**Background**
A university team enters a student competition for planetary rovers, held in a desert. It needs a radio-controlled, four-wheeled rover that carries a five-axis arm with a gripper. The rover drives to a site, picks up stones and tools, and works the switches of a lander's panel.

**Goals**
- Drive at 0.9 m/s or more. With its load, drive on a 15 degree slope, and stand there when power fails.
- Cross loose stones 140 mm high, whether they pass under a wheel or between the wheels, with all four wheels on the ground.
- Turn on the spot, and shift sideways to line up with a panel.
- Lift 7 kg, with the grip up to 1.1 m from the arm's shoulder and on any side ahead. Pick things up from the ground in front of the wheels.
- Hold objects up to 70 mm thick.
- Run for one hour on a charge.
- Carry the video and satellite antennas at least 0.9 m above the ground. Their support takes a 50 N push by a hand.

**Constraints**
- Competition rules: at most 1.2 m by 1.2 m with the arm parked, at most 50 kg, and a red stop button that cuts all motors without the help of software.
- The team's battery packs and charger are for 22.2 V.
- Desert use: up to 38 °C, with blown dust and sand.
- One rover a year. Parts and outside work should stay under 25,000 euros.
- The builder is a small prototype workshop. It can't print soft materials or lay up composites.
- Students service the rover in the field with hand tools. A damaged corner or the arm must come off without rewiring the body.

The designer's answer:

**Four wheels on stones, and a load far out in front**

The rules and the stones set the stance. With tyres of 188 mm radius, 1,200 mm of length leaves at most 824 mm between axles. I take 800, which makes 1,176 mm overall.

I estimate 56.7 kg for the rover, which is over the limit, and I size everything for that mass. With 7 kg in the gripper it weighs 625 N. Each wheel carries about 140 N empty, and a front wheel 260 N with the load at full reach.

Springs at each wheel are the obvious suspension. But a spring that gives 70 mm under its 140 N has a rate of 2 N/mm, and sinks another 60 mm when the arm brings the wheel to 260 N. The gripper would sink with it. So I put each side's two wheels on a rocker and link the rockers, so that the body takes their mean angle. A 140 mm stone tilts a rocker by asin(140/800) = 10 degrees. Rubber buffers stop it at 20.

A bevel differential could link the rockers, but it needs gears and a sealed case in the middle of the body. I use a cross bar low in the body, with a lever and a link at each side. With 260 N on a front wheel and 52 N on the rear one, a link carries (260 − 52) × 400 / 153 = 544 N. Both links load the bar's lower bearing with about 1.3 kN, against its 3.75 kN.

The rocker tubes are 35 × 2 mm aluminium and splay outward by 16 degrees. At the hub a tube sees 260 N at 338 mm, plus 200 N of ground friction 461 mm below it: 180 N m, or 130 MPa on the turned end. The alloy yields at about 276.

**Wheels that turn sideways**

Moving sideways asks for four steered wheels with 90 degrees each way. A steering axis beside the tyre would sit at least 75 mm off its middle, so a 200 N push from a stone would take 15 N m, all that the drive gives. I run the axis through the tyre's middle and carry the wheel on a leg that passes over it with 19 mm to spare. Scrubbing at the tyre's full half width then takes at most 260 × 0.8 × 0.043 = 9 N m. The motor and its 47:1 cycloidal reducer give 0.4 × 47 × 0.8 = 15 N m, and the reducer's own crossed-roller bearing carries the leg.

On 15 degrees each wheel needs 625 × sin 15° × 0.188 / 4 = 7.6 N m. A stock 90 W brushed gearmotor gives 11. Its spring-applied brake holds 0.2 × 66 = 13 N m without power.

The tyre is the only springing: polyurethane of 95 Shore A with 24 wavy spokes, which can't puncture. A steel tool for four tyres a year would eat into the budget, and the shop can't print rubber. So I cast them in a printed mould.

**An arm that lifts 7 kg at 1.24 m**

The links are 490, 450 and 100 mm, and the grip lies 200 mm further on. At the shoulder the load asks 7 × 9.81 × 1.24 = 85 N m. The arm adds about 58: 3.5 kg of elbow at 0.45 m, 1.2 kg of forearm at 0.75 m, and 3.3 kg of wrist and gripper at 1.05 m. An 80 W motor straight on a 119:1 reducer gives only 0.68 × 119 × 0.7 = 57 N m. A 16 to 44 tooth belt between them multiplies that by 2.75, to more than the reducer's rated 150.

| Axis | Needs, N m | Has, N m |
|---|---|---|
| Base, on a 15 degree side slope | 143 × sin 15° = 37 | 40 |
| Shoulder | 143 | 150 |
| Elbow | about 73 | 80 |
| Wrist pitch | about 24, of which 21 for the load | 28 |
| Wrist roll, load 50 mm off axis | 3.4 | 6 |

The base turns on a crossed-roller ring through 18 and 72 tooth gears. The elbow repeats the shoulder's motor and belt with a 63:1 reducer. The first four axes have spring-applied brakes.

The arm's tubes are bought carbon, 40 × 2 mm. 150 N m stresses one to 69 MPa. Aluminium of that size would also hold, but weighs about 0.1 kg more in the upper arm alone. Split clamps grip the tubes over bonded aluminium liners.

The gripper has two jaws on steel rods, moved by racks and a self-locking worm motor. At 120 N a jaw, 69 N of load needs a friction coefficient of 0.29, which suits clean rubber pads; their hold on dusty stones is to be tested.

**Making one of everything**

At one rover a year nothing may need a hard tool. Covers, wheel centres and gripper bodies are sintered in nylon. Flat metal parts are laser-cut, then drilled or bored where a fit matters. Round parts are turned, and clamps and the rocker hubs are milled. The body is a folded 1 mm sheet between 3 mm side panels, with square bars across. Two 12 × 30 mm beams carry the arm's base. Where a joint must not slip, I ream the dowel holes with both pieces screwed together. The price is that such pieces stay a set, and a spare has to be reamed to its mate.

**Power, stop and cables**

Two 22.2 V, 10 Ah packs hold 444 Wh. One contact of the stop button drops the motor contactor. The other breaks a line that releases every brake to close and shuts the motor bridges. Controllers and encoders stay fed, so positions survive a stop.

One bus cable runs to each corner and one up the hollow base to the arm, each with a plug. Slack loops pass the steering, and the hand's leads hang in a bight below the wrist.

**Assembly and service**

The hull takes the differential first, then sides, tray, pivot axle and arm base. The decks close over that. Rockers go on complete with their corners, then the wheels, the arm from shoulder to fingers, and the mast. The units on the tray are screwed from above and come out through the lid's opening.

**Check against the brief**

- Footprint: met, 1,176 by 888 mm over the steering skirts.
- Mass: missed. The estimate is 56.7 kg against 50. The steel reducers and motors are the first place to save. At about 15 kg in all they can hardly give 6.7, so frame and wheels must get lighter too, until a weight list shows 50.
- Speed: met at rated speed, 55 rpm × 2π × 0.188 / 60 = 1.08 m/s.
- Slope: met in torque on firm ground, 7.6 N m against 11 driving and 13 braked. The 3.4 N m left in driving overcomes 3.4 / 0.188 = 18 N of drag at each wheel; sand may take more, which has to be measured. Grip on sand, and balance with the load held far out, are to be tested. Facing downhill at the 50 kg that the rules ask, with the centre of mass about 0.45 m up, each rear wheel would lose 57 × 9.81 × sin 15° × 0.45 / 1.6 = 41 N. It has only 52 − 6.7 × 9.81 / 4 = 36, so the rover would tip. On a slope and whenever the rover drives, the controller therefore keeps a full load straight ahead and within 0.6 m of the base axis; over a front corner it would take weight off the far wheel across the track as well. Drawn in by 1.24 − 0.6 = 0.64 m, the load gives each rear wheel 7 × 9.81 × 0.64 / 1.6 = 27 N back, which leaves 36 + 27 − 41 = 22 N. Where the slope falls toward a front corner, the far wheel loses about 41 × √2 = 58 N and keeps only 36 + 27 − 58 = 5 N. The arm's own weight, drawn in too, adds some to that, but the balance there is to be tested as well.
- Stones: between the wheels met when driving ahead, with 157 mm under the motor cans and about 150 with the tyre pressed in. The rockers have the swing. Climbing a 140 mm stone is to be tested.
- Turning on the spot and sideways: met, 90 degrees each way.
- Reach: met, 1.24 m, and the ground ahead of the wheels is within it, from √(0.44² + 0.60²) = 0.74 m off the shoulder.
- 7 kg: the drives suffice on estimated masses, with only 3 to 7 N m spare on each of the first four axes; the arm's parts have to be weighed, and the lift is to be tested. Over a front corner it is missed: the far wheel grows light, so the controller keeps a full load within 0.9 m of the base axis. The track must grow, by up to the 1,200 − 888 = 312 mm that the rules leave with straight wheels; whether that is enough has to be worked out at 50 kg, which takes about 6.7 × 9.81 / 4 = 16 N more off each wheel. The model that follows has neither the wider track nor the savings in mass yet, and both hold up its release.
- Grip: met, 80 mm.
- One hour: to be tested. Four wheel motors at 4 A take 355 W, which leaves 89 W for the rest. Computer, radios and eight released brakes alone take 25 + 15 + 39 = 79 W, so an hour at that current isn't shown. The mean draw of a competition run has to be worked out, and packs added if it comes near 444 W.
- Antennas: height met, the lowest whip tip is at 1.04 m. 50 N at the mast's top gives 44 N m and 72 MPa in its 25 × 1.5 mm tube, which holds, as it yields at about 276; the perforated side panel behind its feet is to be tested.
- Stop button: met by the circuit, to be proved on the finished rover. The wrist's roll has no brake, so a load off its axis can swing round at a stop; one must be added, unless the unpowered gear is shown to hold 3.4 N m.
- Heat and dust: to be tested. The radio modules may reach about 80 °C. Their metal lids get nearly as hot within a hand's reach, so a printed grille stands 10 mm off each and reaches round its edge. Its slots are 5 mm wide, too narrow for a fingertip, and let air rise past the lid. The modules' heat has to be measured behind it. So has that of the wheel motors in their nylon cans, where each loses 89 − 63 = 26 W at rated load; if they run too hot at 38 °C, the cans must be metal. The cross bar's bearings, the steering and arm reducers and the slewing ring are sealed, but the perforated sides let dust reach the boards on the tray, and the gripper's rods and racks are open. Those boards need protective lacquer, with their sockets masked, which isn't in the model yet. The moving jaws leave no room for a shield, so the racks run without grease and are brushed clean with the rods after each drive; whether that is enough, a run in sand must show.
- Removal of a corner or the arm: met. Each has its own bus plug, and the arm's cameras have another, though a cable tie on the forearm has to be cut. At a front corner the camera is unscrewed and stays behind on its lead.
- Cost: not costed; parts and outside work have to be quoted and summed against the 25,000 euros before release. The printed tyre mould, stock motors and tool-free parts serve it.

design.py (build123d, millimetres) builds the pieces and their assembly, and ends with product, the parts list, where each made piece names the folder of its shop programs. Its other words: bodies: what moves as one, the first standing still; joins: how the copies of a body hold; joints: a tree, each at 0 in the pose drawn; stops: copies that meet at the end of a range; loops: pins that close a linkage; couples: gears, screws, belts and cables; rolls: how it runs on the floor; cables: drawn only; order: each copy with the way it comes from, and how far; show: about six seconds of the product at work; along: threaded on before the wire is fixed; yearly: how many are made in a year; spec: the ratings, loads, sizes and flows of such a product; drives: what moves each axis; tools: tool points with their payload; tolerances: datums, sizes and fits that matter, by piece. Part 1 of 6:

FILE: design.py
"""ARES student rover: four steered wheels on two linked rockers, and a five-axis arm with a gripper.

The rover faces -x, so its left side is -y. The origin lies on the floor under the rocker pivot.
"""

from collections import namedtuple
from contextlib import contextmanager
from math import acos, atan2, copysign, cos, degrees, hypot, pi, radians, sin, sqrt, tan

from build123d import *


# ---------------------------------------------------------------- sizes

CLEAR = {2: 2.4, 3: 3.4, 4: 4.5, 5: 5.5, 6: 6.6, 8: 9}  # ISO 273 clearance holes
PILOT = {2.9: 2.3, 3.9: 3.1}  # thread-forming screws in printed plastic
LEAD_IN, SLIP, PRESS = 0.5, 0.05, 0.01  # a chamfer; play of a register; a bearing's seat is so much tighter
EDGE_BREAK = 0.25  # cut edges that a hand meets, on pieces too large to tumble
WALL = 2  # printed covers
BUS_D, MOTOR_D, USB_D, SIGNAL_D, BATTERY_D = 6, 5, 4, 3, 5  # cables
WALL_PORT_D, TIE_W = 12, 3.6
SOCKET_EARS, SOCKET_FLANGE, SOCKET_REACH = 25, 2.5, 10  # XT60E-F panel socket
SOCKET_FACE, SOCKET_BODY, SOCKET_PLAY, XT60_PLUG = (34, 16), (18.6, 11.4), 0.3, (15.5, 8.1)
BUS_PLUG_L, COUPLING_L, FERRITE_L = 26, 56, 26
SPIGOT_H, REGISTER_DEPTH = 2.5, 3  # a reducer's spigot and its seat

# Stance
WHEELBASE, TRACK, TYRE_R = 800, 790, 188
SPLAY = 16  # each rocker tube leans this far outward in plan
PIVOT_Y, PIVOT_Z = TRACK / 2 - WHEELBASE / 2 * tan(radians(SPLAY)), 461
ROCKER_REACH = WHEELBASE / 2 / cos(radians(SPLAY))
ROCKER_SWING, STEERING_SWING = 20, 90

# Wheel: z points outboard from its middle plane
TYRE_W, TREAD_R, TREAD_WALL, SEAT_R, BAND_R = 86, 183, 3, 125.3, 130
TYRE_SPOKES, TYRE_SPOKE_T, TYRE_SPOKE_WAVE, TYRE_SPOKE_BLEND = 24, 4, 2.5, 2
LUGS, LUG_W, LUG_SWEEP = 30, 8, 34
RIM_R, RIM_WALL, RIM_KEY_R, RIM_KEY_W = 111, 2.5, 128, 3
RING_OUT, RING_IN, RING_T, RING_SCREWS, RING_PCD = 127, 108, 1.5, 12, 235
TAB_R, TAB_W = 80, 92
STAR_SPOKES, STAR_Z, STAR_VALLEY, STAR_TIP, STAR_BLEND = 6, (-11, 16), 49, 15, 5
HUB_D, HUB_FLANGE_D, HUB_TOP, HUB_PCD, HUB_SCREW_START, DISC_D, DISC_T = 42, 70, 24, 56, 30, 72, 2
AXLE_D, AXLE_END_D, AXLE_HEAD_D, AXLE_HEAD_Z = 20, 15, 23.5, -66
KEY_W, KEY_L, KEY_SUNK = 5, 25, 3  # DIN 6885 A 5x5x25
KEYWAY_TO, MOTOR_KEY_W, MOTOR_KEYWAY_TO = 9.8, 4, 7.8  # DIN 6885, from the axis
AXLE_SOCKET, AXLE_SLOT, AXLE_TAP = 20, 13.5, 17
AXLE_SLOT_W = MOTOR_KEY_W + 0.1  # the motor's key slides in unseen
HUB_WASHER = (20, 4)
WHEEL_BEARINGS_Z, WHEEL_SPACER_L = (-27, -51), 17

# Leg: u runs inboard from the wheel's middle plane, h up from the axle
LEG_W, LEG_T = 46, 4
BLOCK_H, BLOCK_Z, MOTOR_PLATE_T, MOTOR_PLATE_SCREWS = 60, (-68, -18), 4, (32, 47)
HEAD_Z, HEAD_U, HEAD_FLOOR = (395, 419), (-38, 116), 3
HEAD_H = HEAD_Z[1] - TYRE_R
BLOCK_SCREWS = [(u, h) for u in (27, 48) for h in (-23, 23)]
HEAD_SCREWS = [(u, sum(HEAD_Z) / 2 - TYRE_R) for u in (65, 83, 101)]
CAN_SCREWS = [(100, 100), (100, 156)]
CAN_R, CAN_U, CAN_TOP = 31, (73, 186), 172

# Steering unit: x runs from the steering axis along the rocker tube
STEER_HUB_Z, SKIRT_R, SKIRT_TOP, SKIRT_SCREW_R, SKIRT_PAD = (HEAD_Z[1], 440), 49, 441, 31, 4
STOP_RING_T, STOP_RING_BORE, STEER_PIN, STEER_STOP, FLAG_R = 4, 24, (5, 16), STEERING_SWING + 5, 41
SOCKET_W, SOCKET_H, SOCKET_BEVEL, SOCKET_X, SOCKET_SCREWS = 46, 40, 12, (52, 116), [(x, y) for x in (62, 106) for y in (-18, 18)]
SOCKET_BOLTS, SLEEVE_D, SLEEVE_BORE, SOCKET_NIP = (68, 100), 9, 6.2, 0.2
STEER_PLATE_Z = (PIVOT_Z + SOCKET_H / 2, PIVOT_Z + SOCKET_H / 2 + 10)
STEER_SENSOR_X, SHELF_T, SHELF_SCREWS = 37, 3, [(84, -23), (84, 23)]
COVER_HALF, COVER_END, COVER_FLANGE_R, NOSE_LEAN, NOSE_BREAK = 36, 138, 48, 7, 493
COVER_Z, SEAM_Z, LID_TOP, LID_LOW, LID_BREAK = 445, 535, 580, 553, 42
LID_SCREWS, LID_PORT, COVER_PORT_Z, LID_NOTCH = [(x, SEAM_Z - 7) for x in (8, 88)], (56, 552), 516, USB_D + 0.6
STEER_BOARD = (91, 0, 500)
SEAT_T, CAMERA_X = 2, 11

# Rocker and differential: y points inboard from the pivot
ROCKER_TUBE_D, ROCKER_TUBE_WALL = 35, 2
TUBE_SEAT_D, TUBE_RUN_OUT = 34.5, 1  # the tube's ends are turned for bored seats, and so much further than they enter
FORK_X, FORK_W, FORK_H, FORK_SLOT, FORK_BOLTS = (33, 78), 46, 40, 14, (46, 67)
ROCKER_TUBE_L = round(ROCKER_REACH - FORK_X[0] - SOCKET_X[0])
BOSS_R, BOSS_HALF, BOSS_Y, CAP_T, CAP_PCD = 27, 22, (-33, 17), 3, 46
LEVER_W, LEVER_DROP, LEVER_SCREWS = 20, 153, (-36, -53)
PIVOT_D, PIVOT_TUBE_D, PIVOT_BORE = 25, 28, 18
CLIP_GROOVE, CLIP_EDGE, CLIP_SPACER_L = (23.9, 1.3), 1.8, CAP_T + 0.5  # DIN 471; the spacer sets the clip outside the cap, where it has room to open
PIVOT_PORT_Y, PIVOT_PORT = 110, (50, 14)
COLLAR_PCD, COLLAR_FLANGE, COLLAR_L, COLLAR_SCREW = 48, 6, 24, 15
BAR_X, BAR_Z, BAR_W, BAR_HALF, BAR_WALL = 102, (325, 345), 40, 296, 2
LINK_D, LINK_GAP, ROD_END_W = 15, 18, 9
BAR_HUB_D, BAR_HUB_SCREWS, BAR_HUB_FLANGE = 20, (24, 40), (56, 6)
HOUSING_D, HOUSING_PCD, HOUSING_FLANGE, HOUSING_SEAT = 41, 52, (62, 4), (-7, 4.5)  # from the outer face of floor or tray
BAR_STOP_Y, BUMPER, STOP_POST_W = 205, (20, 15), 16

# Body
BODY_HALF, SIDE_T, BODY_Z = 215, 3, (316, 498)
INNER_HALF = BODY_HALF - SIDE_T
NOSE_X, TAIL_X, SEAM_X = -290, 384, -77
HULL_T, HULL_BEND_R = 1, 3
HULL_LINE = [(NOSE_X, BODY_Z[1] - 2), (NOSE_X, 376), (-170, BODY_Z[0]), (300, BODY_Z[0]), (TAIL_X, 388), (TAIL_X, BODY_Z[1] - 2)]
MEMBER, MEMBER_FLAT_Y, MEMBER_SIDE_Y = 10, 190, 120
TOP_MEMBER_Z, FLOOR_MEMBER_Z = BODY_Z[1] - HULL_T - MEMBER / 2, BODY_Z[0] + HULL_T + MEMBER / 2
TRAY_Z, TRAY_T, TRAY_X = 358, 2, (-58, 288)
TOP_MEMBERS = (NOSE_X + HULL_T + MEMBER / 2, -50, 292, TAIL_X - HULL_T - MEMBER / 2)
FLOOR_MEMBERS, TRAY_MEMBERS, MAST_MEMBER_Z = (-158, 290), (-50, 280), 400
MEMBERS = [*((x, TOP_MEMBER_Z) for x in TOP_MEMBERS), *((x, FLOOR_MEMBER_Z) for x in FLOOR_MEMBERS), *((x, TRAY_Z - MEMBER / 2) for x in TRAY_MEMBERS),
           (TOP_MEMBERS[3], MAST_MEMBER_Z)]
BEAM, BEAM_H, BEAMS_X, BEAM_SCREW_Y, BEAM_END_PITCH = 12, 30, (-232, -64), 80, 16
SPLICE_PITCH, SPLICE_W, SPLICE_T, SPLICE_SCREWS_Z, SPLICE_DOWELS_Z, SPLICE_DOWEL = 14, 26, 4, (326, 350, 474, 490), (338, 482), (5, 8)
LID_X, LID_T, LID_GAP, DECK_PORT_D = (-60, 300), 2, 4, 14
HEX_PITCH, HEX_WEB, HEX_ORIGIN = 48.6, 6, (-20, 371)
HEX_CELLS = [(-4, 0, 30), (-3, 0, 90), (0, 0, 30), (1, 0, 90), (5, 0, 90), (6, 0, 30), (1, 1, 150), (5, 1, 150), (7, 1, 150),  # column, row, angle of the bar
             (-3, -1, 30), (-2, -1, 150), (0, -1, 0), (1, -1, 0), (5, -1, 0), (6, -1, 0), (7, -1, 0), (1, 2, 30), (2, 2, 90), (4, 2, 150)]
LEAF_HOLES = [(-191, 429, 150), (-202, 412, 110), (-180, 410, 170), (-125, 386, 130), (-125, 366, 90), (-103, 368, 170), (-107, 344, 100),
              (209, 399, 100), (286, 417, 120), (308, 421, 170), (307, 393, 60), (332, 376, 120), (317, 364, 170)]
SPARE_HOLES = [*((-230, 364 + 15 * k) for k in range(5)), *((-191 + 43 * k, 401) for k in range(3))]
BAR_SLOT = (BAR_X - 67, BAR_X + 67, 321, 349)
METER_AT, METER_SIZE, METER_SCREW_PITCH = (124, 394), (116, 76, 24), 80
STOP_BUTTON_AT, PANEL_HOLE = (-100, 426), 22.5  # IEC 60947-5-1 panel hole
CHARGE_SOCKET_AT = (-30, 440)
SWITCH_AT, WHIP_AT = (328, -160), (328, -90)

# Things on the tray
BATTERY_SIZE, BATTERIES_AT, STRAP_PITCH = (72, 166, 54), [(218, -98), (218, 98)], 96
# A unit has a flange with through holes, and is screwed from above into clinch nuts. No screw lies under the pivot axle, a deck or a top member.
TrayUnit = namedtuple("TrayUnit", "size flange screws")
FLANGE_T, COMPUTER_AT = 3, (95, 115)
COMPUTER = TrayUnit((112, 112, 52), (132, 76), [(x, y) for x in (-61, 61) for y in (-30, 30)])
CONTACTOR, CONVERTER, IMU, FUSE, RESISTOR, JUNCTION = (TrayUnit((w, l, h), (w, l + 20), [(0, -l / 2 - 5), (0, l / 2 + 5)])
                                                       for w, l, h in ((44, 44, 8), (44, 74, 24), (26, 36, 12), (24, 54, 22), (20, 50, 16), (28, 70, 20)))
POWER_BOARD_AT, POWER_BOARD, POWER_BOARD_SCREWS, STANDOFF_H = (92, -110), (120, 84), (110, 74), 8
POWER_SOCKETS = {"front left": (-41, 33), "rear left": (-20.5, 33), "arm": (0, 33), "front right": (20.5, 33), "rear right": (41, 33), "battery": (16, -30), "contactor": (-22, -30),
                 "coil": (-52, -16), "stop": (52, -8), "converter": (38, -33), "meter": (52, -22), "computer": (-53, 8), "resistor": (-40, -33)}
CONTACTOR_AT, CONVERTER_AT, IMU_AT, FUSE_AT = (-24, -130), (-24, 120), (32, 0), (-29, -58)
RESISTOR_AT, JUNCTION_AT, BASE_BOARD_AT, PACK_SOCKET_PITCH = (20, -95), (154, 0), (-18, 26), 36

# Motor board, one for each corner and one for the arm's base; its plugs stand upright
BOARD, BOARD_SCREWS, BOARD_T = (86, 53), (78, 45), 1.6
SOCKETS = {"bus in": (-25, -21), "bus out": (-4, -21), "motor a": (-17, 21), "motor b": (17, 21), "brake": (-38, 10), "home": (-38, -4)}

# Arm board, one each for shoulder, elbow and wrist; its large plugs lie flat along the lower edge
ARM_BOARD, ARM_BOARD_SCREWS, BOARD_POST_H = (96, 53), (88, 45), 40
EDGE_SOCKETS, EDGE_PLUG_L, EDGE_PLUG_Z = {"bus 1": -30, "motor": -8, "gripper": 11.5, "bus 2": 30}, 10, BOARD_T + 3.7
EDGE_PEGS, EDGE_PEG_Y = {"bus 1": 3.86, "motor": 5.36, "gripper": 0, "bus 2": 3.86}, 4.6 - ARM_BOARD[1] / 2  # Micro-Fit 43045
SMALL_SOCKETS = {"brake": (-43, 8), "home": (-43, -7)}
WINDOW, PANE, PANE_SCREWS, PANE_T = (70, 38), (86, 53), (78, 45), 2

# Mast
MAST_D, MAST_WALL, MAST_AT, MAST_Z = 25, 1.5, (344, INNER_HALF - 16), (378, 1372)
MAST_CLAMP_PITCH, MAST_CLAMP_H, MAST_FEET_Z = 38, 16, (386, 488)
MAST_TIES, MAST_LEADS = (880, 1020), [(-105, USB_D), (20, MOTOR_D)]  # angle and diameter
MastBox = namedtuple("MastBox", "x z size clamps")
RADIO_BOX = MastBox(-2, 646, (62, 124, 40), (-34, 29))
VIDEO_BOX = MastBox(6, 1171, (66, 78, 40), (-23, 27))
TOP_BOX = MastBox(16, 1314, (84, 132, 40), (-52, 50))
GRILLE_H = 12  # from the hot lid to the grille's outer face

# Arm: 100 + 490 + 450 + 100 = 1,140 from the turntable to the tool flange
BASE_X, TURNTABLE_Z = -150, 495
SHOULDER_RISE, UPPER_ARM, FOREARM, WRIST = 100, 490, 450, 100
UPPER_ARM_ANGLE, FOREARM_ANGLE, HAND_ANGLE = 28.5, -12.5, 3
ARM_TUBE_D, ARM_TUBE_WALL, ARM_PLATE_T = 40, 2, 8
CLAMP_L, CLAMP_W, CLAMP_H, CLAMP_EAR, CLAMP_PITCH, CLAMP_GAP = 60, 12, 24, 18, 50, 1
TUBE_PIN, LINER_L, LINER_BORE = (6, CLAMP_H + ARM_PLATE_T - ARM_TUBE_D // 2 + ARM_TUBE_WALL), 100, 32

# Base joint
BASE_PLATE_Z, RING_Z, RING_D, RING_BORE, RING_SPLIT = (461, 471), (470, 485), 120, 55, 85
RING_INNER_PCD, RING_OUTER_PCD = 65, 105  # crossed roller ring RU85
MODULE, PINION_TEETH, GEAR_TEETH, GEAR_Z, BACKLASH = 1.5, 18, 72, (448, 460), 0.12
GEAR_CENTRES = MODULE * (PINION_TEETH + GEAR_TEETH) / 2
SPACER_L, DRIVE_PLATE_T = 22, 4
BASE_POSTS = [(x, GEAR_CENTRES + y) for x in (-38, 38) for y in (-8, 22)]
TURNTABLE_D, TURNTABLE_BORE, GEAR_BORE, GEAR_HUB_D, PINION_BEARING_Z = 124, 36, 44, 76, 462.5
SEAT_LEAD_IN = BASE_PLATE_Z[1] - RING_Z[0] + LEAD_IN  # the pinion bearing's seat breaks into the ring's register
BASE_SWING, BASE_STOP, BASE_PIN, BASE_PIN_R, BASE_PIN_TOP = 150, 155, (6, 18), 42, 468
BASE_SENSOR_R, BASE_SENSOR_ANGLE, HOME_GROOVE = 44.5, 55, (9, 4)

# Shoulder and elbow: z points to the rover's left, x and y lie in the plane of the arm
BELT_L, BELT_PITCH, BELT_W, PULLEY_TEETH = 350, 5, 9, (16, 44)  # HTD 350-5M-9
BELT_RUNS, PULLEY_STEP = BELT_L - BELT_PITCH * sum(PULLEY_TEETH) / 2, BELT_PITCH * (PULLEY_TEETH[1] - PULLEY_TEETH[0]) / 2 / pi
BELT_CENTRES = round((BELT_RUNS + sqrt(BELT_RUNS ** 2 - 8 * PULLEY_STEP ** 2)) / 4, 2)
BELT_ANGLE, BELT_SLOT = -17, (-4, 2)  # the motor slides this far toward and away from the reducer, to fit and tension the belt
BRACKET_Z, BRACKET_FOOT, BRACKET_DOWELS, BRACKET_DOWEL = (22, 34), (-44, -22, 22, 44), (-33, 33), (6, 16)
SHOULDER_POSTS, SHOULDER_BOARD = [(-18, -46), (-18, 46), (71, -31), (71, 31)], (16, 12)
SHOULDER_R, SHOULDER_NOSE_R, SHOULDER_FACE, SHOULDER_NOSE_FACE, SHOULDER_STEP = 68, 33, 128, 116, 72
SHOULDER_WINDOW, SHOULDER_SENSOR, SHOULDER_COVER_SCREWS = (24, 12), (43, 43), [(-61.5, 0), (12, -60), (12, 60)]
SHOULDER_SLOTS = [(140, 92), (215, 64)]  # angle and height at which the bus comes in and goes on
WIDE_CLAMP_AT, WIDE_STATIONS, SADDLE_DOWEL = -141, (-11, 11), (6, 16)  # from the elbow
UPPER_TUBE_Z, UPPER_CLAMPS = -62, (0, 72, *(UPPER_ARM + WIDE_CLAMP_AT + x for x in WIDE_STATIONS))
ELBOW_PLATE_Z = (UPPER_TUBE_Z - CLAMP_H - ARM_PLATE_T, UPPER_TUBE_Z - CLAMP_H)
ELBOW_R, ELBOW_BACK, ELBOW_FACE = 52, -162, -33.5
ELBOW_RANGE, ELBOW_FLAG_R, ELBOW_FLAG_PAST = (-139, 21), 5, 5  # the home flag's tip, and the degrees that it runs on past the straight arm
PARTITION_Z, GUARD_Z, SLIDE_SCREWS, ELBOW_LEAD_AT = -121, -150, (34, 55), (-97, -40)
ELBOW_POSTS, ELBOW_SENSOR = [(0, -44), (0, 44), (44, 0)], (-32, -39)
ELBOW_COVER_SCREWS = [(-78, -40), (-78, 40), (-118, -40), (-118, 40)]
GUARD_SCREWS, GUARD_BOARD = [(-58, -44), (-58, 44), (31, -32), (-154, 44), (-154, -44)], (-104, 12)
GUARD_LID_SCREWS = [(-144, -47), (-134, 47), (16, -44), (16, 44)]
FOREARM_CLAMPS = (43, -43, 232 - FOREARM, 158 - FOREARM)
FOREARM_PLATE_Z = (-CLAMP_H - ARM_PLATE_T, -CLAMP_H)
WRIST_FACE, WRIST_WINDOW, WRIST_COVER_SCREWS = 62, (101, 0), [(49, 8), (61, -55), (150, -55)]
WRIST_BOTTOM, CAMERA_HUB_AT = -60, (122, -6)
LEAD_PLUG_AT, LEAD_PLUG_L = (243, 36, 24), 40
COUPLING_AT, COUPLING_WAY = (-86, -42, 92), (1, 8, 0)
FERRITES_AT = [((190, 229, 600), (-2, 0, -5)), ((-76, -124, 98), (1, -4, 2))]  # place and direction, on the radio's lead and on the wrist hub's
UPPER_TIE, FOREARM_TIE, LEAD_TIE, LEAD_TIE_ANGLE = 36, -88, -128, 135

# Hand: forward is -x from the wrist's pitch axis
WRIST_BRACKET_Z, ROLL_PLATE_T, ROLL_PLATE_HALF = (13, 21), 6, 33
ROLL_PLATE_SCREWS, ROLL_PLATE_DOWELS, ROLL_PLATE_DOWEL = (-27, 27), (-10, 10), (5, 12)
ROLL_X, ROLL_D, ROLL_SCREWS, ROLL_HOLES_Z, ROLL_HOLE_ANGLE = (-88, -52), 76, (48, 16), (17, 24), 68
SHROUD_R, SHROUD_Z, SHROUD_SCREWS = 36.5, 63, [(-38.5, -19), (-38.5, 19)]
NECK_L, NECK_D, TOOL_PCD, TOOL_PILOT = 9, 42, 31.5, 20  # ISO 9409-1-31.5-4-M5 without its dowel
POST_PCD, POST_TOP = 66, 106

# Gripper: forward is -x from the tool flange
GRIP_BASE_L, GRIP_BASE_W, GRIP_TOWER, GRIP_SCREWS = 70, 68, 64, (54, 54)
GRIP_WINDOW_HOLES, GRIP_VENTS, GRIP_VENT, GRIP_SIDE_HOLE = ((30, 26), (-51.5, 51)), ((11, 14), (-48, 0)), (8, 3), (-10, 0)  # patterns as pitch and centre
FRAME_END, FRAME_HALF, FRAME_INNER, FRAME_H = -122, 71, 65, 42
ROD_X, ROD_Y, ROD_D, ROD_L, RACK_X = -105, 24, 8, 139, (-86, -76)
CARRIAGE_W, SLEEVE_END, JAW_TRAVEL, JAW_OPEN = 24, -63, 40, 25
FRAME_NOTCH, NECK_TOP = -116, 34
PAD_T, FINGER_T, FINGER_PLATE_T, FINGER_X = 3, 10, 3, (-248, -124)
FINGER_SCREWS = [(-130, -13), (-130, 13), (-150, 0)]
WORM_SCREWS = [(y, z) for y in (-9, 24) for z in (-9, 9)]
BOOM_FOOT, BOOM_END, BOOM_W = -50, (-150, 139), 16
TOWER_X, TOWER_TOP, TOWER_HALF, TOWER_CAMERA = (-140, -104), 78, 28, (-124, 96)

# Bought drives. The mounting face is z = 0 and the shaft points to +z.
Motor = namedtuple("Motor", "name d length encoder pilot shaft reach pcd screw count grams")
WHEEL_MOTOR = Motor("geared DC motor 24 V 90 W, 42 mm, 66:1, 11 N m at 60 rpm, with encoder and spring-applied brake 0.2 N m", 42, 88, (38, 22), 22, 12, 24, 35, 4, 4, 750)
STEER_MOTOR = Motor("geared DC motor 24 V 70 W, 36 mm, 3.7:1, 0.4 N m at 1400 rpm, with encoder", 36, 70, (28, 10), 18, 8, 24, 28, 3, 4, 330)
BASE_MOTOR = Motor("geared DC motor 24 V 40 W, 42 mm, 156:1, 11 N m at 22 rpm and 1.9 A, with encoder and spring-applied brake 0.2 N m", 42, 84, (38, 22), 22, 12, 24, 35, 4, 4, 690)
LIFT_MOTOR = Motor("flat brushless motor 24 V 80 W with planetary gear 4.3:1, 45 mm, 0.68 N m at 1040 rpm and 4.1 A, with Hall sensors and encoder", 45, 58, (33, 10), 18, 8, 24, 35, 4, 4, 470)
PITCH_MOTOR = Motor("flat brushless motor 24 V 100 W, 57 mm, 0.4 N m at 1400 rpm and 3.6 A, with Hall sensors, multi-turn absolute encoder and spring-applied brake 0.6 N m",
                    57, 45, None, 18, 8, 22, 28, 3, 4, 500)
# A reducer with a spigot takes its motor's shaft; one without has a shaft for a pulley.
Reducer = namedtuple("Reducer", "name ratio d length pcd screw count start out_d out_pcd out_screw out_count pilot spigot grams")
STEER_GEAR = Reducer("cycloidal reducer 63 mm, 47:1, 37 N m, with crossed roller bearing and lip seal", 47, 63, 41, 55, 4, 6, 30, 45, 33, 4, 6, 20, 44, 780)
SHOULDER_GEAR = Reducer("cycloidal reducer 110 mm, 119:1, 150 N m, with crossed roller bearing and lip seal", 119, 110, 52, 98, 5, 8, 0, 86, 70, 5, 8, 25, None, 2700)
ELBOW_GEAR = Reducer("cycloidal reducer 80 mm, 63:1, 80 N m, with crossed roller bearing and lip seal", 63, 80, 54, 70, 5, 6, 30, 60, 48, 5, 6, 25, None, 1450)
WRIST_GEAR = Reducer("strain wave reducer size 17, 79 mm, 100:1, 31 N m rated and 70 N m peak, sealed, with output bearing", 100, 79, 37, 71, 4, 6, 0, 38, 27, 5, 6, 16, 48, 680)
BRAKE_D, BRAKE_L, BRAKE_PCD, INPUT_D, INPUT_L, SENSOR_L = 50, 20, 42, 10, 54, 70

# ---------------------------------------------------------------- features

X, Y, Z = Vector(1, 0, 0), Vector(0, 1, 0), Vector(0, 0, 1)
MID, LOW, HIGH = Align.CENTER, Align.MIN, Align.MAX
ADD, CUT, KEEP = Mode.ADD, Mode.SUBTRACT, Mode.INTERSECT
ORIGIN = [(0, 0)]


def level(z):
    return Plane.XY.offset(z)


def polar(r, angle):
    return r * cos(radians(angle)), r * sin(radians(angle))


def bolt_circle(count, diameter, start=0, centre=(0, 0)):
    return [(centre[0] + x, centre[1] + y) for x, y in (polar(diameter / 2, start + 360 * k / count) for k in range(count))]


def corners(size, centre=(0, 0)):
    return [(centre[0] + i * size[0] / 2, centre[1] + j * size[1] / 2) for i in (-1, 1) for j in (-1, 1)]


def turned_by(points, angle):
    return [(x * cos(radians(angle)) - y * sin(radians(angle)), x * sin(radians(angle)) + y * cos(radians(angle))) for x, y in points]


def on_x(x, points):
    return [(x, y, z) for y, z in points]


def on_y(y, points):
    return [(x, y, z) for x, z in points]


def on_z(z, points):
    return [(x, y, z) for x, y in points]


def facing(point, way):
    """A place whose -z runs along way, as a screw's shank does."""
    return Location(Plane(origin=point, z_dir=-way))


def drill(points, way, diameter, depth, mode=CUT):
    with Locations(*[facing(point, way) for point in points]):
        Cylinder(diameter / 2, depth, align=(MID, MID, HIGH), mode=mode)


def bosses(points, way, diameter, height):
    drill(points, way, diameter, height, ADD)


def countersink(points, way, diameter, bore):
    with Locations(*[facing(point, way) for point in points]):
        Cone(bore / 2, diameter / 2, (diameter - bore) / 2, align=(MID, MID, HIGH), mode=CUT)


def block(xs, ys, zs, mode=ADD):
    with Locations((min(xs), min(ys), min(zs))):
        Box(abs(xs[1] - xs[0]), abs(ys[1] - ys[0]), abs(zs[1] - zs[0]), align=LOW, mode=mode)


def disc(diameter, zs, mode=ADD, centre=(0, 0)):
    drill([(*centre, max(zs))], -Z, diameter, abs(zs[1] - zs[0]), mode)


def both(half):
    return -half, half


def prism(face, zs, mode=ADD, plane=Plane.XY):
    """Extrudes a sketch between two heights above its plane."""
    extrude(face.moved(Location(plane.offset(min(zs)))), amount=abs(zs[1] - zs[0]), dir=plane.z_dir, mode=mode)


def lathe(*profile, mode=ADD):
    """Revolves a half section, given as (diameter, z), about z."""
    revolve(Face(Wire.make_polygon([(d / 2, 0, z) for d, z in profile])), Axis.Z, mode=mode)


def closed(pieces):
    """The face inside a chain of points and three-point arcs, which straight lines link."""
    edges = []
    for this, following in zip(pieces, pieces[1:] + pieces[:1]):
        if len(this) == 3:
            edges.append(Edge.make_three_point_arc(*this))
        if (this[-1] - following[0]).length > 1e-6:
            edges.append(Edge.make_line(this[-1], following[0]))
    face = Face(Wire(edges))
    return face if face.normal_at().Z > 0 else -face


def outline(*points):
    """A polygon; a third number rounds that corner."""
    pieces = []
    for k, point in enumerate(points):
        here, radius = Vector(point[:2]), point[2] if len(point) > 2 else 0
        back, on = ((Vector(points[(k + step) % len(points)][:2]) - here).normalized() for step in (-1, 1))
        half = acos(max(-1, min(1, back.dot(on)))) / 2
        pieces.append([here + back * radius / tan(half), here + (back + on).normalized() * radius * (1 / sin(half) - 1), here + on * radius / tan(half)] if radius else [here])
    return closed(pieces)


def lobes(*circles):
    """The taut outline round circles (x, y, r), taken anticlockwise."""
    normals = [atan2(b[1] - a[1], b[0] - a[0]) - acos((a[2] - b[2]) / hypot(b[0] - a[0], b[1] - a[1])) for a, b in zip(circles, circles[1:] + circles[:1])]
    pieces = []
    for k, (x, y, r) in enumerate(circles):
        start, sweep = normals[k - 1], (normals[k] - normals[k - 1]) % (2 * pi)
        pieces.append([Vector(x + r * cos(start + sweep * t), y + r * sin(start + sweep * t)) for t in (0, 0.5, 1)])
    return closed(pieces)


def panel(xs, ys, radius=0):
    return outline((xs[0], ys[0], radius), (xs[1], ys[0], radius), (xs[1], ys[1], radius), (xs[0], ys[1], radius))


def around(centre, size, radius=0):
    return panel((centre[0] - size[0] / 2, centre[0] + size[0] / 2), (centre[1] - size[1] / 2, centre[1] + size[1] / 2), radius)


def holes(points, diameter):
    """Round holes in the sketch in hand."""
    with Locations(*points):
        Circle(diameter / 2, mode=CUT)


def belt_slots(points, width, sense=1):
    """Slots along x in the sketch in hand; sense is the way from the reducer to its motor."""
    add([lobes(*((x + sense * end, y, width / 2) for end in BELT_SLOT)) for x, y in points], mode=CUT)


def lead_slot(point, way, width, rim):
    """A slot in a cover's wall, open to its rim at that height, so that a lead is laid in with its plug on."""
    prism(lobes((0, 0, width / 2), (rim - point[2], 0, width / 2)), both(2 * WALL), CUT, Plane(point, x_dir=Z, z_dir=way))


def lead_in(point, way, bore):
    countersink([point], way, bore + 2 * LEAD_IN, bore)


def sector(radii, angles):
    """Part of a ring, taken anticlockwise."""
    arc = lambda r, ends: [Vector(polar(r, angle)) for angle in (ends[0], sum(ends) / 2, ends[1])]
    return closed([arc(radii[1], angles), arc(radii[0], angles[::-1])])


def flatted(diameter, play=0):
    """A shaft's section, with a flat 1 deep toward +x."""
    r, flat = diameter / 2 + play, diameter / 2 - 1 + play
    return closed([[Vector(flat, sqrt(r * r - flat * flat)), Vector(-r, 0), Vector(flat, -sqrt(r * r - flat * flat))]])


def gear_outline(teeth):
    """Involute teeth of 20 degrees; the first is centred on +x."""
    pitch = MODULE * teeth / 2
    base, root, tip = pitch * cos(radians(20)), pitch - 1.25 * MODULE, pitch + MODULE
    involute = lambda r: degrees(tan(acos(base / r)) - acos(base / r))
    half = lambda r: 90 / teeth - degrees(BACKLASH / 2 / pitch) + involute(pitch) - involute(max(r, base))
    low = max(base, root + 0.25 * MODULE)
    pieces = []
    for k in range(teeth):
        spot = lambda r, side: Vector(polar(r, 360 * k / teeth + side * half(r)))
        flank = (low, (low + tip) / 2, tip)
        pieces += [[spot(root, -1)], [spot(r, -1) for r in flank], [spot(r, 1) for r in flank[::-1]], [spot(root, 1)]]
    return closed(pieces)


def flat_piece(sketch, thickness):
    with BuildPart() as piece:
        extrude(sketch.sketch, amount=thickness, dir=Z)
    return piece.part


def make_sleeve(outside, bore, length):
    """A spacer, washer or length of tube, standing on z = 0."""
    with BuildPart() as sleeve:
        disc(outside, (0, length))
        disc(bore, (0, length), CUT)
    return sleeve.part


# ---------------------------------------------------------------- standard parts

SOCKET_HEAD = {2: (3.8, 1.5), 3: (5.5, 2.5), 4: (7, 3), 5: (8.5, 4), 6: (10, 5)}  # head, key
BUTTON_HEAD = {3: (5.7, 1.65, 2), 4: (7.6, 2.2, 2.5), 5: (9.5, 2.75, 3), 6: (10.5, 3.3, 4)}  # head, height, key
PAN_HEAD = {2.9: (5.5, 2.4), 3.9: (7.4, 3.2)}
LOCK_NUT = {3: (5.5, 2.4, 4), 4: (7, 3.2, 5), 5: (8, 4.7, 6.2), 6: (10, 5.2, 7)}  # across flats, hexagon, overall
WASHERS = {4: (9, 4.3, 0.8), 6: (12, 6.4, 1.6)}  # ISO 7089: outside, bore, thickness
BEARINGS = {6202: (15, 21.4, 35, 11), 6804: (20, 23.8, 32, 7), 6805: (25, 28.8, 37, 7)}  # bore, inner ring, outside, width


def hexagon(across):
    return outline(*bolt_circle(6, across / cos(radians(30))))


def make_cap_screw(d, length):
    head, key = SOCKET_HEAD[d]
    with BuildPart() as screw:
        lathe((0, -length), (d, -length), (d, 0), (head, 0), (head, d), (0, d))
        prism(hexagon(key), (d / 2, d), CUT)
    return screw.part


def make_button_screw(d, length):
    head, height, key = BUTTON_HEAD[d]
    with BuildPart() as screw:
        lathe((0, -length), (d, -length), (d, 0), (head, 0), (head * 0.9, height * 0.4), (key * 1.3, height), (0, height))
        prism(hexagon(key), (height / 3, height), CUT)
    return screw.part


def make_sunk_screw(d, length):
    with BuildPart() as screw:
        lathe((0, -length), (d, -length), (d, -0.62 * d), (2.24 * d, 0), (0, 0))
        prism(hexagon(BUTTON_HEAD[d][2]), (-d / 2, 0), CUT)
    return screw.part


def make_set_screw(d, length):
    with BuildPart() as screw:
        lathe((0, -length), (0.78 * d, -length), (d, 0.12 * d - length), (d, 0), (0, 0))
        prism(hexagon(d / 2), (-d / 2, 0), CUT)
    return screw.part


def make_tapping_screw(d, length):
    head, height = PAN_HEAD[d]
    with BuildPart() as screw:
        lathe((0, -length), (0.2 * d, -length), (d, 0.8 * d - length), (d, 0), (head, 0), (head, 0.55 * height), (0.66 * head, height), (0, height))
        block(both(0.25 * head), both(0.4), (height / 2, height), CUT)
        block(both(0.4), both(0.25 * head), (height / 2, height), CUT)
    return screw.part


def make_lock_nut(d):
    across, body, height = LOCK_NUT[d]
    with BuildPart() as nut:
        prism(hexagon(across), (0, body))
        disc(across - 0.6, (body, height))
        disc(d, (0, height), CUT)
    return nut.part


def make_dowel(d, length):
    end = d / 10
    with BuildPart() as dowel:
        lathe((0, 0), (d - 2 * end, 0), (d, end), (d, length - end), (d - 2 * end, length), (0, length))
    return dowel.part


def make_insert(d):
    with BuildPart() as insert:
        lathe((d, -8), (d + 1, -8), (d + 1, 0), (d, 0))
    return insert.part


def make_grommet():
    """For a 14 mm hole in the deck, whose underside is z = 0."""
    with BuildPart() as grommet:
        lathe((9, -1.5), (15, -1.5), (16, 0), (DECK_PORT_D, 0), (DECK_PORT_D, HULL_T), (18, HULL_T), (17, HULL_T + 1.5), (9, HULL_T + 1.5))
    return grommet.part


def make_cord_grip():
    """Holds a bus cable in a printed wall, whose outside is z = 0; its slit isn't drawn"""
    with BuildPart() as grip:
        lathe((BUS_D + 2, -WALL - 1.5), (WALL_PORT_D + 1, -WALL - 1.5), (WALL_PORT_D + 2, -WALL), (WALL_PORT_D, -WALL), (WALL_PORT_D, 0), (WALL_PORT_D + 4, 0), (WALL_PORT_D + 3, 1.5), (BUS_D + 2, 1.5),
              (BUS_D, 0), (BUS_D, -WALL))
    return grip.part


def make_cable_tie(tube_d, *leads):
    """Round a tube along z and its leads, given as (angle, diameter); its head lies on the first lead."""
    circles = [(*polar((tube_d + d) / 2, angle), d / 2) for angle, d in leads]
    band = lambda w: lobes(*(circle for x, y, r in circles for circle in [(x, y, r + w), (0, 0, tube_d / 2 + w)]))
    with BuildPart() as tie:
        prism(band(1), both(TIE_W / 2))
        prism(Rot(0, 0, leads[0][0]) * around((tube_d / 2 + leads[0][1] + 2, 0), (4, 5)), both(TIE_W / 2 + 1))
        prism(band(0), both(TIE_W), CUT)
    return tie.part


def make_tube_plug(outside, tube_bore, bore):
    """Rubber, a little larger than the tube's bore; the tube ends at z = 0."""
    with BuildPart() as plug:
        lathe((bore, -8), (tube_bore - 1, -8), (tube_bore + 0.4, -7), (tube_bore + 0.4, 0), (outside, 0), (outside - 1, 2), (bore, 2))
    return plug.part


def make_clinch_nut():
    with BuildPart() as nut:
        lathe((4, -0.9), (5.4, -0.9), (5.4, 0), (7.9, 0), (7.9, 2), (4, 2))
    return nut.part


def make_guide_rod():
    with BuildPart() as rod:
        lathe((0, 0), (ROD_D - 1, 0), (ROD_D, LEAD_IN), (ROD_D, ROD_L - LEAD_IN), (ROD_D - 1, ROD_L), (0, ROD_L))
        drill([(0, 0, 0)], Z, 4, 12)
    return rod.part


def make_arm_tube(ends, pins):
    """Along z from its first end. pins: the station of each hole, and the side (+x or -x) that it is on."""
    with BuildPart() as tube:
        add(make_sleeve(ARM_TUBE_D, ARM_TUBE_D - 2 * ARM_TUBE_WALL, ends[1] - ends[0]))
        for station, side in pins:
            drill([(side * ARM_TUBE_D / 2, 0, station - ends[0])], X * -side, TUBE_PIN[0], 2 * ARM_TUBE_WALL)
    return tube.part


def make_inner_ring(size):
    bore, split, _, width = BEARINGS[size]
    return make_sleeve(split, bore, width)


def make_outer_ring(size):
    _, split, outside, width = BEARINGS[size]
    return make_sleeve(outside, split + 0.1, width)


def make_key():
    with BuildPart() as key:
        with BuildSketch(Plane.YZ):
            SlotOverall(KEY_L, KEY_W, rotation=90)
        extrude(amount=KEY_W)
    return key.part


def make_circlip():
    """DIN 471, 25 x 1.2."""
    with BuildPart() as clip:
        disc(29, (0, 1.2))
        block((11, 16.2), both(5), (0, 1.2))
        disc(23.9, (0, 1.2), CUT)
        block((0, 17), both(1), (0, 1.2), CUT)
        drill(on_z(1.2, [(14.2, -3), (14.2, 3)]), -Z, 2, 1.2)
    return clip.part


def make_rod_end():
    """M6 male rod end, ISO 12240-4 series K; the shank points to +x."""
    with BuildPart() as eye:
        disc(20, both(3.3))
        bosses([(36, 0, 0)], -X, 6, 28)
        Sphere(6.4, mode=CUT)
    return eye.part


def make_rod_end_ball():
    with BuildPart() as ball:
        Sphere(6.35)
        block(both(7), both(7), both(ROD_END_W / 2), KEEP)
        disc(6.05, both(5), CUT)
    return ball.part


# ---------------------------------------------------------------- bought units

def motor_holes(motor, centre=(0, 0)):
    return bolt_circle(motor.count, motor.pcd, 45, centre)


def case_holes(gear):
    return bolt_circle(gear.count, gear.pcd, gear.start)


def output_holes(gear):
    return bolt_circle(gear.out_count, gear.out_pcd, 180 / gear.out_count)


def motor_back(motor):
    return -motor.length - (motor.encoder[1] if motor.encoder else 0)


def make_motor(motor):
    with BuildPart() as case:
        disc(motor.d, (-motor.length, 0))
        chamfer(case.edges().filter_by(GeomType.CIRCLE).sort_by(Axis.Z)[0], 1.5)
        disc(motor.pilot - 0.05, (0, 2))
        if motor.encoder:
            disc(motor.encoder[0], (motor_back(motor), -motor.length))
        disc(motor.shaft + 0.1, (-12, 2), CUT)
        disc(5.1, (motor_back(motor), -12), CUT)
        disc(motor.shaft + 3.1, (-12, -8.9), CUT)
        drill(on_z(0, motor_holes(motor)), -Z, motor.screw, 9)
    return case.part


def make_motor_shaft(motor):
    with BuildPart() as shaft:
        lathe((0, motor_back(motor)), (5, motor_back(motor)), (5, -11.9), (motor.shaft + 3, -11.9), (motor.shaft + 3, -9), (motor.shaft, -9), (motor.shaft, 4), (0, 4))
        if motor in (WHEEL_MOTOR, BASE_MOTOR):  # with its 4 mm key
            disc(motor.shaft - 0.02, (4, motor.reach))
            block((0, 7.5), both(1.98), (6, 17))
        else:
            prism(flatted(motor.shaft, -0.01), (4, motor.reach))
    return shaft.part


def make_reducer_case(gear):
    """Its back is z = 0."""
    front = gear.length - 4
    with BuildPart() as case:
        if gear is WRIST_GEAR:
            disc(gear.d, (0, 12))
            disc(62, (12, front))
            drill(on_z(0, case_holes(gear)), Z, CLEAR[gear.screw], 12)
        else:
            disc(gear.d, (0, front))
            drill(on_z(0, case_holes(gear)), Z, gear.screw, 14)
        if gear.spigot:
            disc(gear.spigot - 0.03, (-SPIGOT_H, 0))
            disc(38, (-SPIGOT_H, 4), CUT)
        else:
            disc(gear.pilot - 0.05, (-3, 0))
        if gear is STEER_GEAR:
            drill([(-gear.pcd / 2, 0, front)], -Z, STEER_PIN[0], STEER_PIN[1] / 2)
        disc(16.2, (-3, gear.length), CUT)
        disc(gear.out_d + 0.2, (18, gear.length), CUT)
    return case.part


def make_reducer_output(gear):
    with BuildPart() as flange:
        disc(gear.out_d, (18.1, gear.length))
        disc(gear.pilot - 0.05, (gear.length, gear.length + 3))
        disc(16.2, (18, 30), CUT)
        drill(on_z(gear.length, output_holes(gear)), -Z, gear.out_screw, 12)
    return flange.part


def make_reducer_input(gear):
    with BuildPart() as shaft:
        disc(16, (5, 29.9))
        if gear.spigot:
            prism(flatted(8, 0.01), (5, 22), CUT)
        else:
            disc(16, (-2, 5))
            prism(flatted(INPUT_D, -0.01), (-INPUT_L, -2))
    return shaft.part


def pulley_r(teeth):
    return teeth * BELT_PITCH / 2 / pi - 0.57


def make_pulley(teeth, bore, flanged):
    """HTD 5M, with a D bore and a set screw in its hub."""
    with BuildPart() as pulley:
        with BuildSketch():
            Circle(pulley_r(teeth))
            holes(bolt_circle(teeth, 2 * pulley_r(teeth) - 1.2), 3.1)
        extrude(amount=BELT_W + 3)
        for zs in [(0, 1), (11, 12)] * flanged:
            disc(2 * pulley_r(teeth) + 4, zs)
        disc(bore + 10, (12, 18))
        prism(flatted(bore, 0.01), (0, 18), CUT)
        drill([(0, 0, 15)], X, 4, bore / 2 + 5)
    return pulley.part


def make_belt():
    """The back of the belt, from the large pulley at the origin to the small one on +x."""
    small, large = (pulley_r(teeth) for teeth in PULLEY_TEETH)
    with BuildPart() as belt:
        prism(lobes((0, 0, large + 1.7), (BELT_CENTRES, 0, small + 1.7)), (1.5, 1.5 + BELT_W))
        prism(lobes((0, 0, large + 0.01), (BELT_CENTRES, 0, small + 0.01)), (0, 12), CUT)
    return belt.part


def make_brake():
    with BuildPart() as brake:
        disc(BRAKE_D, (0, BRAKE_L))
        disc(20.2, (0, BRAKE_L), CUT)
        disc(34.2, (2.9, 6.1), CUT)
        drill(on_z(0, bolt_circle(3, BRAKE_PCD)), Z, CLEAR[3], BRAKE_L)
    return brake.part


def make_brake_hub():
    with BuildPart() as hub:
        disc(20, (0.5, 14))
        disc(34, (3, 6))
        prism(flatted(INPUT_D, 0.01), (0, 14), CUT)
    return hub.part


def make_slewing_outer():
    with BuildPart() as ring:
        lathe((RING_SPLIT + 0.2, 0), (RING_D, 0), (RING_D, 15), (RING_SPLIT + 0.2, 15), (RING_SPLIT + 0.2, 10.1), (RING_SPLIT + 5.4, 7.5), (RING_SPLIT + 0.2, 4.9))
        drill(on_z(15, bolt_circle(8, RING_OUTER_PCD, 22.5)), -Z, CLEAR[5], 15)
        drill(on_z(15, bolt_circle(8, RING_OUTER_PCD, 22.5)), -Z, 9.5, 5.4)
    return ring.part


def make_slewing_inner():
    with BuildPart() as ring:
        lathe((RING_BORE, 0), (RING_SPLIT, 0), (RING_SPLIT, 5), (RING_SPLIT + 5, 7.5), (RING_SPLIT, 10), (RING_SPLIT, 15), (RING_BORE, 15))
        drill(on_z(15, bolt_circle(8, RING_INNER_PCD, 22.5)), -Z, 5, 15)
    return ring.part


def make_roll_actuator():
    length = ROLL_X[1] - ROLL_X[0]
    with BuildPart() as case:
        lathe((0, 0), (ROLL_D - 2, 0), (ROLL_D, 1), (ROLL_D, 9), (ROLL_D - 1, 9.5), (ROLL_D, 10), (ROLL_D, length - 1), (ROLL_D - 2, length), (46.2, length), (46.2, 18), (0, 18))
        drill(on_z(0, corners(ROLL_SCREWS[::-1])), Z, 4, 9)
        drill(on_z(length, bolt_circle(4, POST_PCD, 45)), -Z, 3, 9)
        for angle in (*both(ROLL_HOLE_ANGLE), *both(180 - ROLL_HOLE_ANGLE)):
            drill([(*polar(ROLL_D / 2, angle), z) for z in ROLL_HOLES_Z], -Vector(polar(1, angle)), 4, 5)
    return case.part


def make_roll_output():
    top = WRIST - NECK_L + ROLL_X[1]
    with BuildPart() as flange:
        disc(46, (18.1, top))
        disc(TOOL_PILOT, (top - 4, top), CUT)
        drill(on_z(top, bolt_circle(4, TOOL_PCD, 45)), -Z, 5, 12)
    return flange.part


def make_worm_motor():
    """The shaft points to -x from the face x = 0; the motor stands along +y."""
    with BuildPart() as case:
        block((0, 22), (-15, 31), both(16))
        bosses([(12, 31, 0)], Y, 24, 29)
        drill([(0, 0, 0)], X, 8.1, 12)
        drill(on_x(0, WORM_SCREWS), X, 3, 8)
    return case.part


def make_worm_shaft():
    with BuildPart() as shaft:
        disc(8, (-11.9, 4))
        prism(flatted(8, -0.01), (4, 22))
    return shaft.part


def make_sensor():
    """M8 x 1 barrel; it looks along -z from z = 0."""
    with BuildPart() as sensor:
        disc(8, (0, SENSOR_L))
    return sensor.part


def make_bumper():
    """It stands on z = 0, with its stud below."""
    with BuildPart() as bumper:
        disc(BUMPER[0], (0, BUMPER[1]))
        disc(6, (-10, 0))
    return bumper.part


def make_standoff():
    with BuildPart() as post:
        prism(hexagon(5.5), (0, STANDOFF_H))
        disc(3, (0, STANDOFF_H), CUT)
    return post.part


def make_board_post():
    with BuildPart() as post:
        prism(hexagon(5.5), (0, BOARD_POST_H))
        disc(3, (-6, 0))
        drill([(0, 0, BOARD_POST_H)], -Z, 3, 8)
    return post.part


def make_gimbal_camera():
    with BuildPart() as camera:
        prism(around((0, 0), (44, 44), 6), (0, 21))
        disc(22, (21, 29))
        block((9, 17), both(9), (27, 56))
        prism(around((0, 49), (24, 23), 7), (-17, 9), plane=Plane.YZ)
        bosses([(-17, 0, 49)], -X, 18, 3)
        drill([(0, 0, 0)], Z, 6, 9)
    return camera.part


def make_small_camera():
    """19 mm board camera in its case; it looks along -x."""
    with BuildPart() as camera:
        prism(around((0, 0), (19, 19), 2), (-10, 8), plane=Plane.YZ)
        bosses([(-10, 0, 0)], -X, 14, 9)
        drill([(0, 0, 9.5)], -Z, 2, 5)
        drill([(0, 0, -9.5)], Z, 2, 5)
    return camera.part


def make_cased_unit(size, screws, thread, radius=3):
    """A boxed unit that stands on z = 0 and is screwed from below."""
    with BuildPart() as unit:
        prism(around((0, 0), size, radius), (0, size[2]))
        drill(on_z(0, screws), Z, thread, 8)
    return unit.part


def make_tray_unit(unit, radius=3):
    """A boxed unit that stands on z = 0 and is screwed from above, through its flange."""
    with BuildPart() as case:
        prism(around((0, 0), unit.flange, 3), (0, FLANGE_T))
        prism(around((0, 0), unit.size, radius), (0, unit.size[2]))
        drill(on_z(0, unit.screws), Z, CLEAR[4], FLANGE_T)
    return case.part


def make_computer():
    with BuildPart() as computer:
        add(make_tray_unit(COMPUTER, 8))
        with Locations((0, 0, COMPUTER.size[2])), GridLocations(8, 0, 11, 1):
            Box(4, 100, 20, mode=CUT)
    return computer.part


def make_contactor():
    with BuildPart() as contactor:
        add(make_tray_unit(CONTACTOR))
        disc(40, (8, 52))
        bosses(on_z(52, [(0, -11), (0, 11), (-12, 0)]), Z, 6, 10)
    return contactor.part


def make_battery_junction():
    with BuildPart() as junction:
        add(make_tray_unit(JUNCTION))
        for at in pair_at((0, 0), PACK_SOCKET_PITCH):
            prism(around(at, (9, 17), 2), (20, 36))
    return junction.part

def make_meter():
    with BuildPart() as meter:
        add(make_cased_unit(METER_SIZE, [(x, 0) for x in both(METER_SCREW_PITCH / 2)], 4, 9))
        chamfer(meter.faces().sort_by(Axis.Z)[-1].outer_wire().edges(), 2)
        prism(around((10, -2), (54, 40)), (METER_SIZE[2] - 1, METER_SIZE[2]), CUT)
        prism(around((10, -2), (58, 44)), (METER_SIZE[2] - 3, METER_SIZE[2] - 1), CUT)
        bosses(on_x(-METER_SIZE[0] / 2, [(20, 12), (-16, 12)]), -X, 11, 4)
    return meter.part


def make_meter_screen():
    with BuildPart() as screen:
        prism(around((10, -2), (58, 44)), (METER_SIZE[2] - 3, METER_SIZE[2] - 1))
    return screen.part


def make_battery():
    with BuildPart() as battery:
        prism(around((0, 0), BATTERY_SIZE, 4), (0, BATTERY_SIZE[2]))
    return battery.part


def make_stop_button():
    """22 mm panel button; the panel's face is z = 0."""
    with BuildPart() as button:
        lathe((0, -40), (21, -40), (21, -12), (22, -12), (22, 0), (29, 0), (29, 8), (18, 8), (18, 16), (40, 16), (40, 22), (30, 28), (0, 29))
    return button.part


def make_main_switch():
    with BuildPart() as switch:
        lathe((0, -34), (21, -34), (21, -12), (22, -12), (22, 0), (30, 0), (30, 8), (22, 20), (12, 26), (0, 26))
        prism(around((0, 0), (10, 26), 3), (20, 40))
    return switch.part


def make_thin_nut(thread, across, height):
    with BuildPart() as nut:
        prism(hexagon(across), (0, height))
        disc(thread, (0, height), CUT)
    return nut.part


def make_lead_plug():
    """The blue coupling in the cameras' lead, along z."""
    with BuildPart() as plug:
        lathe((4, 0), (12, 0), (14, 2), (14, 22), (7, LEAD_PLUG_L), (4, LEAD_PLUG_L))
    return plug.part


def socket_port(centre=(0, 0)):
    """The cut-out for an XT60E-F; it passes the square corners of the body."""
    return around(centre, [size + 2 * SOCKET_PLAY for size in SOCKET_BODY], 0.5)


def socket_ears(centre=(0, 0)):
    return [(centre[0] + x, centre[1]) for x in both(SOCKET_EARS / 2)]


def make_panel_socket():
    """Orange, with two ears and its plug on, whose minus end is bevelled; the wall's outside is z = 0."""
    x, y = (size / 2 for size in XT60_PLUG)
    with BuildPart() as socket:
        prism(around((0, 0), SOCKET_FACE, 5), (0, SOCKET_FLANGE))
        prism(around((0, 0), SOCKET_BODY), (-SOCKET_REACH, 0))
        prism(outline((x, -y), (x, y), (2.5 - x, y), (-x, y - 2.5), (-x, 2.5 - y), (2.5 - x, -y)), (SOCKET_FLANGE, SOCKET_REACH))
        drill(on_z(0, socket_ears()), Z, CLEAR[3], SOCKET_FLANGE)
    return socket.part


def make_bus_plug():
    """An M12 panel socket with its plug on; the wall's outside is z = 0."""
    with BuildPart() as plug:
        lathe((0, -6), (12, -6), (12, 0), (19, 0), (19, 3), (15, 3), (15, 5), (17, 5), (17, 15), (9, BUS_PLUG_L), (0, BUS_PLUG_L))
    return plug.part


def make_arm_coupling():
    """The black coupling in the arm's bus, along z."""
    with BuildPart() as coupling:
        lathe((BUS_D, 0), (10, 0), (15, 6), (15, 27), (14, 28), (15, 29), (15, COUPLING_L - 6), (10, COUPLING_L), (BUS_D, COUPLING_L))
    return coupling.part


def make_ferrite():
    with BuildPart() as ferrite:
        lathe((USB_D, 0), (9, 0), (13, 4), (13, FERRITE_L - 4), (9, FERRITE_L), (USB_D, FERRITE_L))
    return ferrite.part


def make_vent():
    """The wall's outside is z = 0."""
    with BuildPart() as vent:
        lathe((5, -6), (12, -6), (12, 0), (17, 0), (17, 9), (14, 11), (0, 11), (0, 6), (5, 6))
    return vent.part


def make_deck_whip():
    with BuildPart() as whip:
        lathe((0, -8), (6, -8), (6, 0), (12, 0), (12, 9), (0, 9))
        with Locations(Pos(0, 0, 10) * Rot(0, 49, 0)):
            Sphere(6.5)
            Cone(5, 2.5, 88, align=(MID, MID, LOW))
    return whip.part


def make_beaded_whip():
    with BuildPart() as whip:
        lathe((0, -6), (6, -6), (6, 0), (8, 0), (8, 10), (5, 12), (5, 40), (3, 42), (3, 130), (0, 130))
        with Locations((0, 0, 94), (0, 0, 132)):
            Sphere(8.5)
    return whip.part


def make_satellite_antenna():
    with BuildPart() as antenna:
        lathe((0, 0), (44, 0), (44, 12), (30, 44), (22, 50), (0, 50))
        drill([(0, 0, 0)], Z, 6, 10)
    return antenna.part


# ---------------------------------------------------------------- wheel

RING_HOLES = bolt_circle(RING_SCREWS, RING_PCD)
HUB_HOLES = bolt_circle(4, HUB_PCD, HUB_SCREW_START)
KEY_ANGLES = [(k + 0.5) * 360 / RING_SCREWS for k in range(RING_SCREWS)]


def make_lug():
    """One half of a chevron, from the tread's middle to its edge."""
    edge = TYRE_W / 2
    with BuildPart() as lug:
        with BuildSketch(Plane.YZ.offset(TREAD_R - 2.5)):
            add(outline((LUG_SWEEP / 2 - LUG_W / 2, -3), (LUG_SWEEP / 2 + LUG_W / 2, -3), (LUG_W / 2 - LUG_SWEEP / 2, edge + 2), (-LUG_W / 2 - LUG_SWEEP / 2, edge + 2)))
        extrude(amount=9, taper=10)
        disc(2 * TYRE_R, both(edge), KEEP)
    return lug.part


def make_tyre():
    # Polyurethane of 95 Shore A, the rover's only springing: it sinks about 3 mm under 140 N, and 6 mm under the 260 N of a full load at full reach.
    inner, outer = BAND_R - 1, TREAD_R - TREAD_WALL + 1
    wave = lambda y: [[Vector(inner + (outer - inner) * (start + k) / 4, y + bulge * (k == 1)) for k in range(3)] for start, bulge in ((0, TYRE_SPOKE_WAVE), (2, -TYRE_SPOKE_WAVE))]
    spoke = closed(wave(-TYRE_SPOKE_T / 2) + [arc[::-1] for arc in wave(TYRE_SPOKE_T / 2)[::-1]])
    lug = make_lug()
    staggered = Rot(0, 0, 180 / LUGS) * lug.mirror(Plane.XY)
    with BuildPart() as tyre:
        with BuildSketch() as section:
            Circle(TREAD_R)
            Circle(TREAD_R - TREAD_WALL, mode=CUT)
            Circle(BAND_R)
            Circle(SEAT_R, mode=CUT)
            with PolarLocations(0, TYRE_SPOKES, start_angle=7.5):
                add(spoke)
            fillet([corner for corner in section.vertices() if round(hypot(corner.X, corner.Y)) in (BAND_R, TREAD_R - TREAD_WALL) and abs(corner.Y) > 0.1], TYRE_SPOKE_BLEND)
            with PolarLocations(SEAT_R, RING_SCREWS, start_angle=KEY_ANGLES[0]):  # keyways for the rim's ribs
                Rectangle(2 * (RIM_KEY_R + 0.3 - SEAT_R), RIM_KEY_W + 0.6, mode=CUT)
        extrude(amount=TYRE_W / 2, both=True)
        with PolarLocations(0, LUGS):
            add([lug, staggered])
    return tyre.part


def make_wheel_centre():
    step, edge = 360 / STAR_SPOKES, TYRE_W / 2
    star = [point for k in range(STAR_SPOKES) for point in (*turned_by([(RIM_R + 1, -STAR_TIP / 2), (RIM_R + 1, STAR_TIP / 2)], step * k), (*polar(STAR_VALLEY, step * (k + 0.5)), 6))]
    hollow = outline((36, -12), (48, -18), (RIM_R + 4, 3.6 - STAR_TIP / 2), (RIM_R + 4, STAR_TIP / 2 - 3.6), (48, 18), (36, 12))
    with BuildPart() as spokes:
        prism(outline(*star), STAR_Z)
        fillet([line for line in spokes.edges().filter_by(Plane.XY) if hypot(line.center().X, line.center().Y) < RIM_R], STAR_BLEND)
    with BuildPart() as centre:
        with BuildSketch():
            Circle(RIM_R + RIM_WALL)
            Circle(RIM_R, mode=CUT)
            with Locations(*[Rot(0, 0, angle) for angle in KEY_ANGLES]):
                add(panel((RIM_R + 1, RIM_KEY_R), both(RIM_KEY_W / 2)))
        extrude(amount=edge, both=True)
        for zs in ((-edge, 20 - edge), (edge - 20, edge)):  # screw bosses, which also seat the tyre
            with BuildSketch(level(zs[0])):
                with PolarLocations(0, RING_SCREWS):
                    add(outline((RIM_R + 1, -5), (SEAT_R - 0.3, -5, 2), (SEAT_R - 0.3, 5, 2), (RIM_R + 1, 5)))
            extrude(amount=zs[1] - zs[0])
        add(spokes.part)
        with BuildSketch(level(STAR_Z[0] + 3)):  # the spokes are hollow and open under the tyre
            with PolarLocations(0, STAR_SPOKES):
                add(hollow)
        extrude(amount=STAR_Z[1] - STAR_Z[0] - 6, mode=CUT)
        disc(HUB_D + 0.5, STAR_Z, CUT)
        countersink([(0, 0, STAR_Z[0])], Z, HUB_D + 2.5, HUB_D + 0.5)
        drill(on_z(STAR_Z[1], HUB_HOLES), -Z, CLEAR[5], STAR_Z[1] - STAR_Z[0])
        for side in (-1, 1):
            drill(on_z(side * edge, RING_HOLES), Z * -side, PILOT[3.9], 17)
    return centre.part
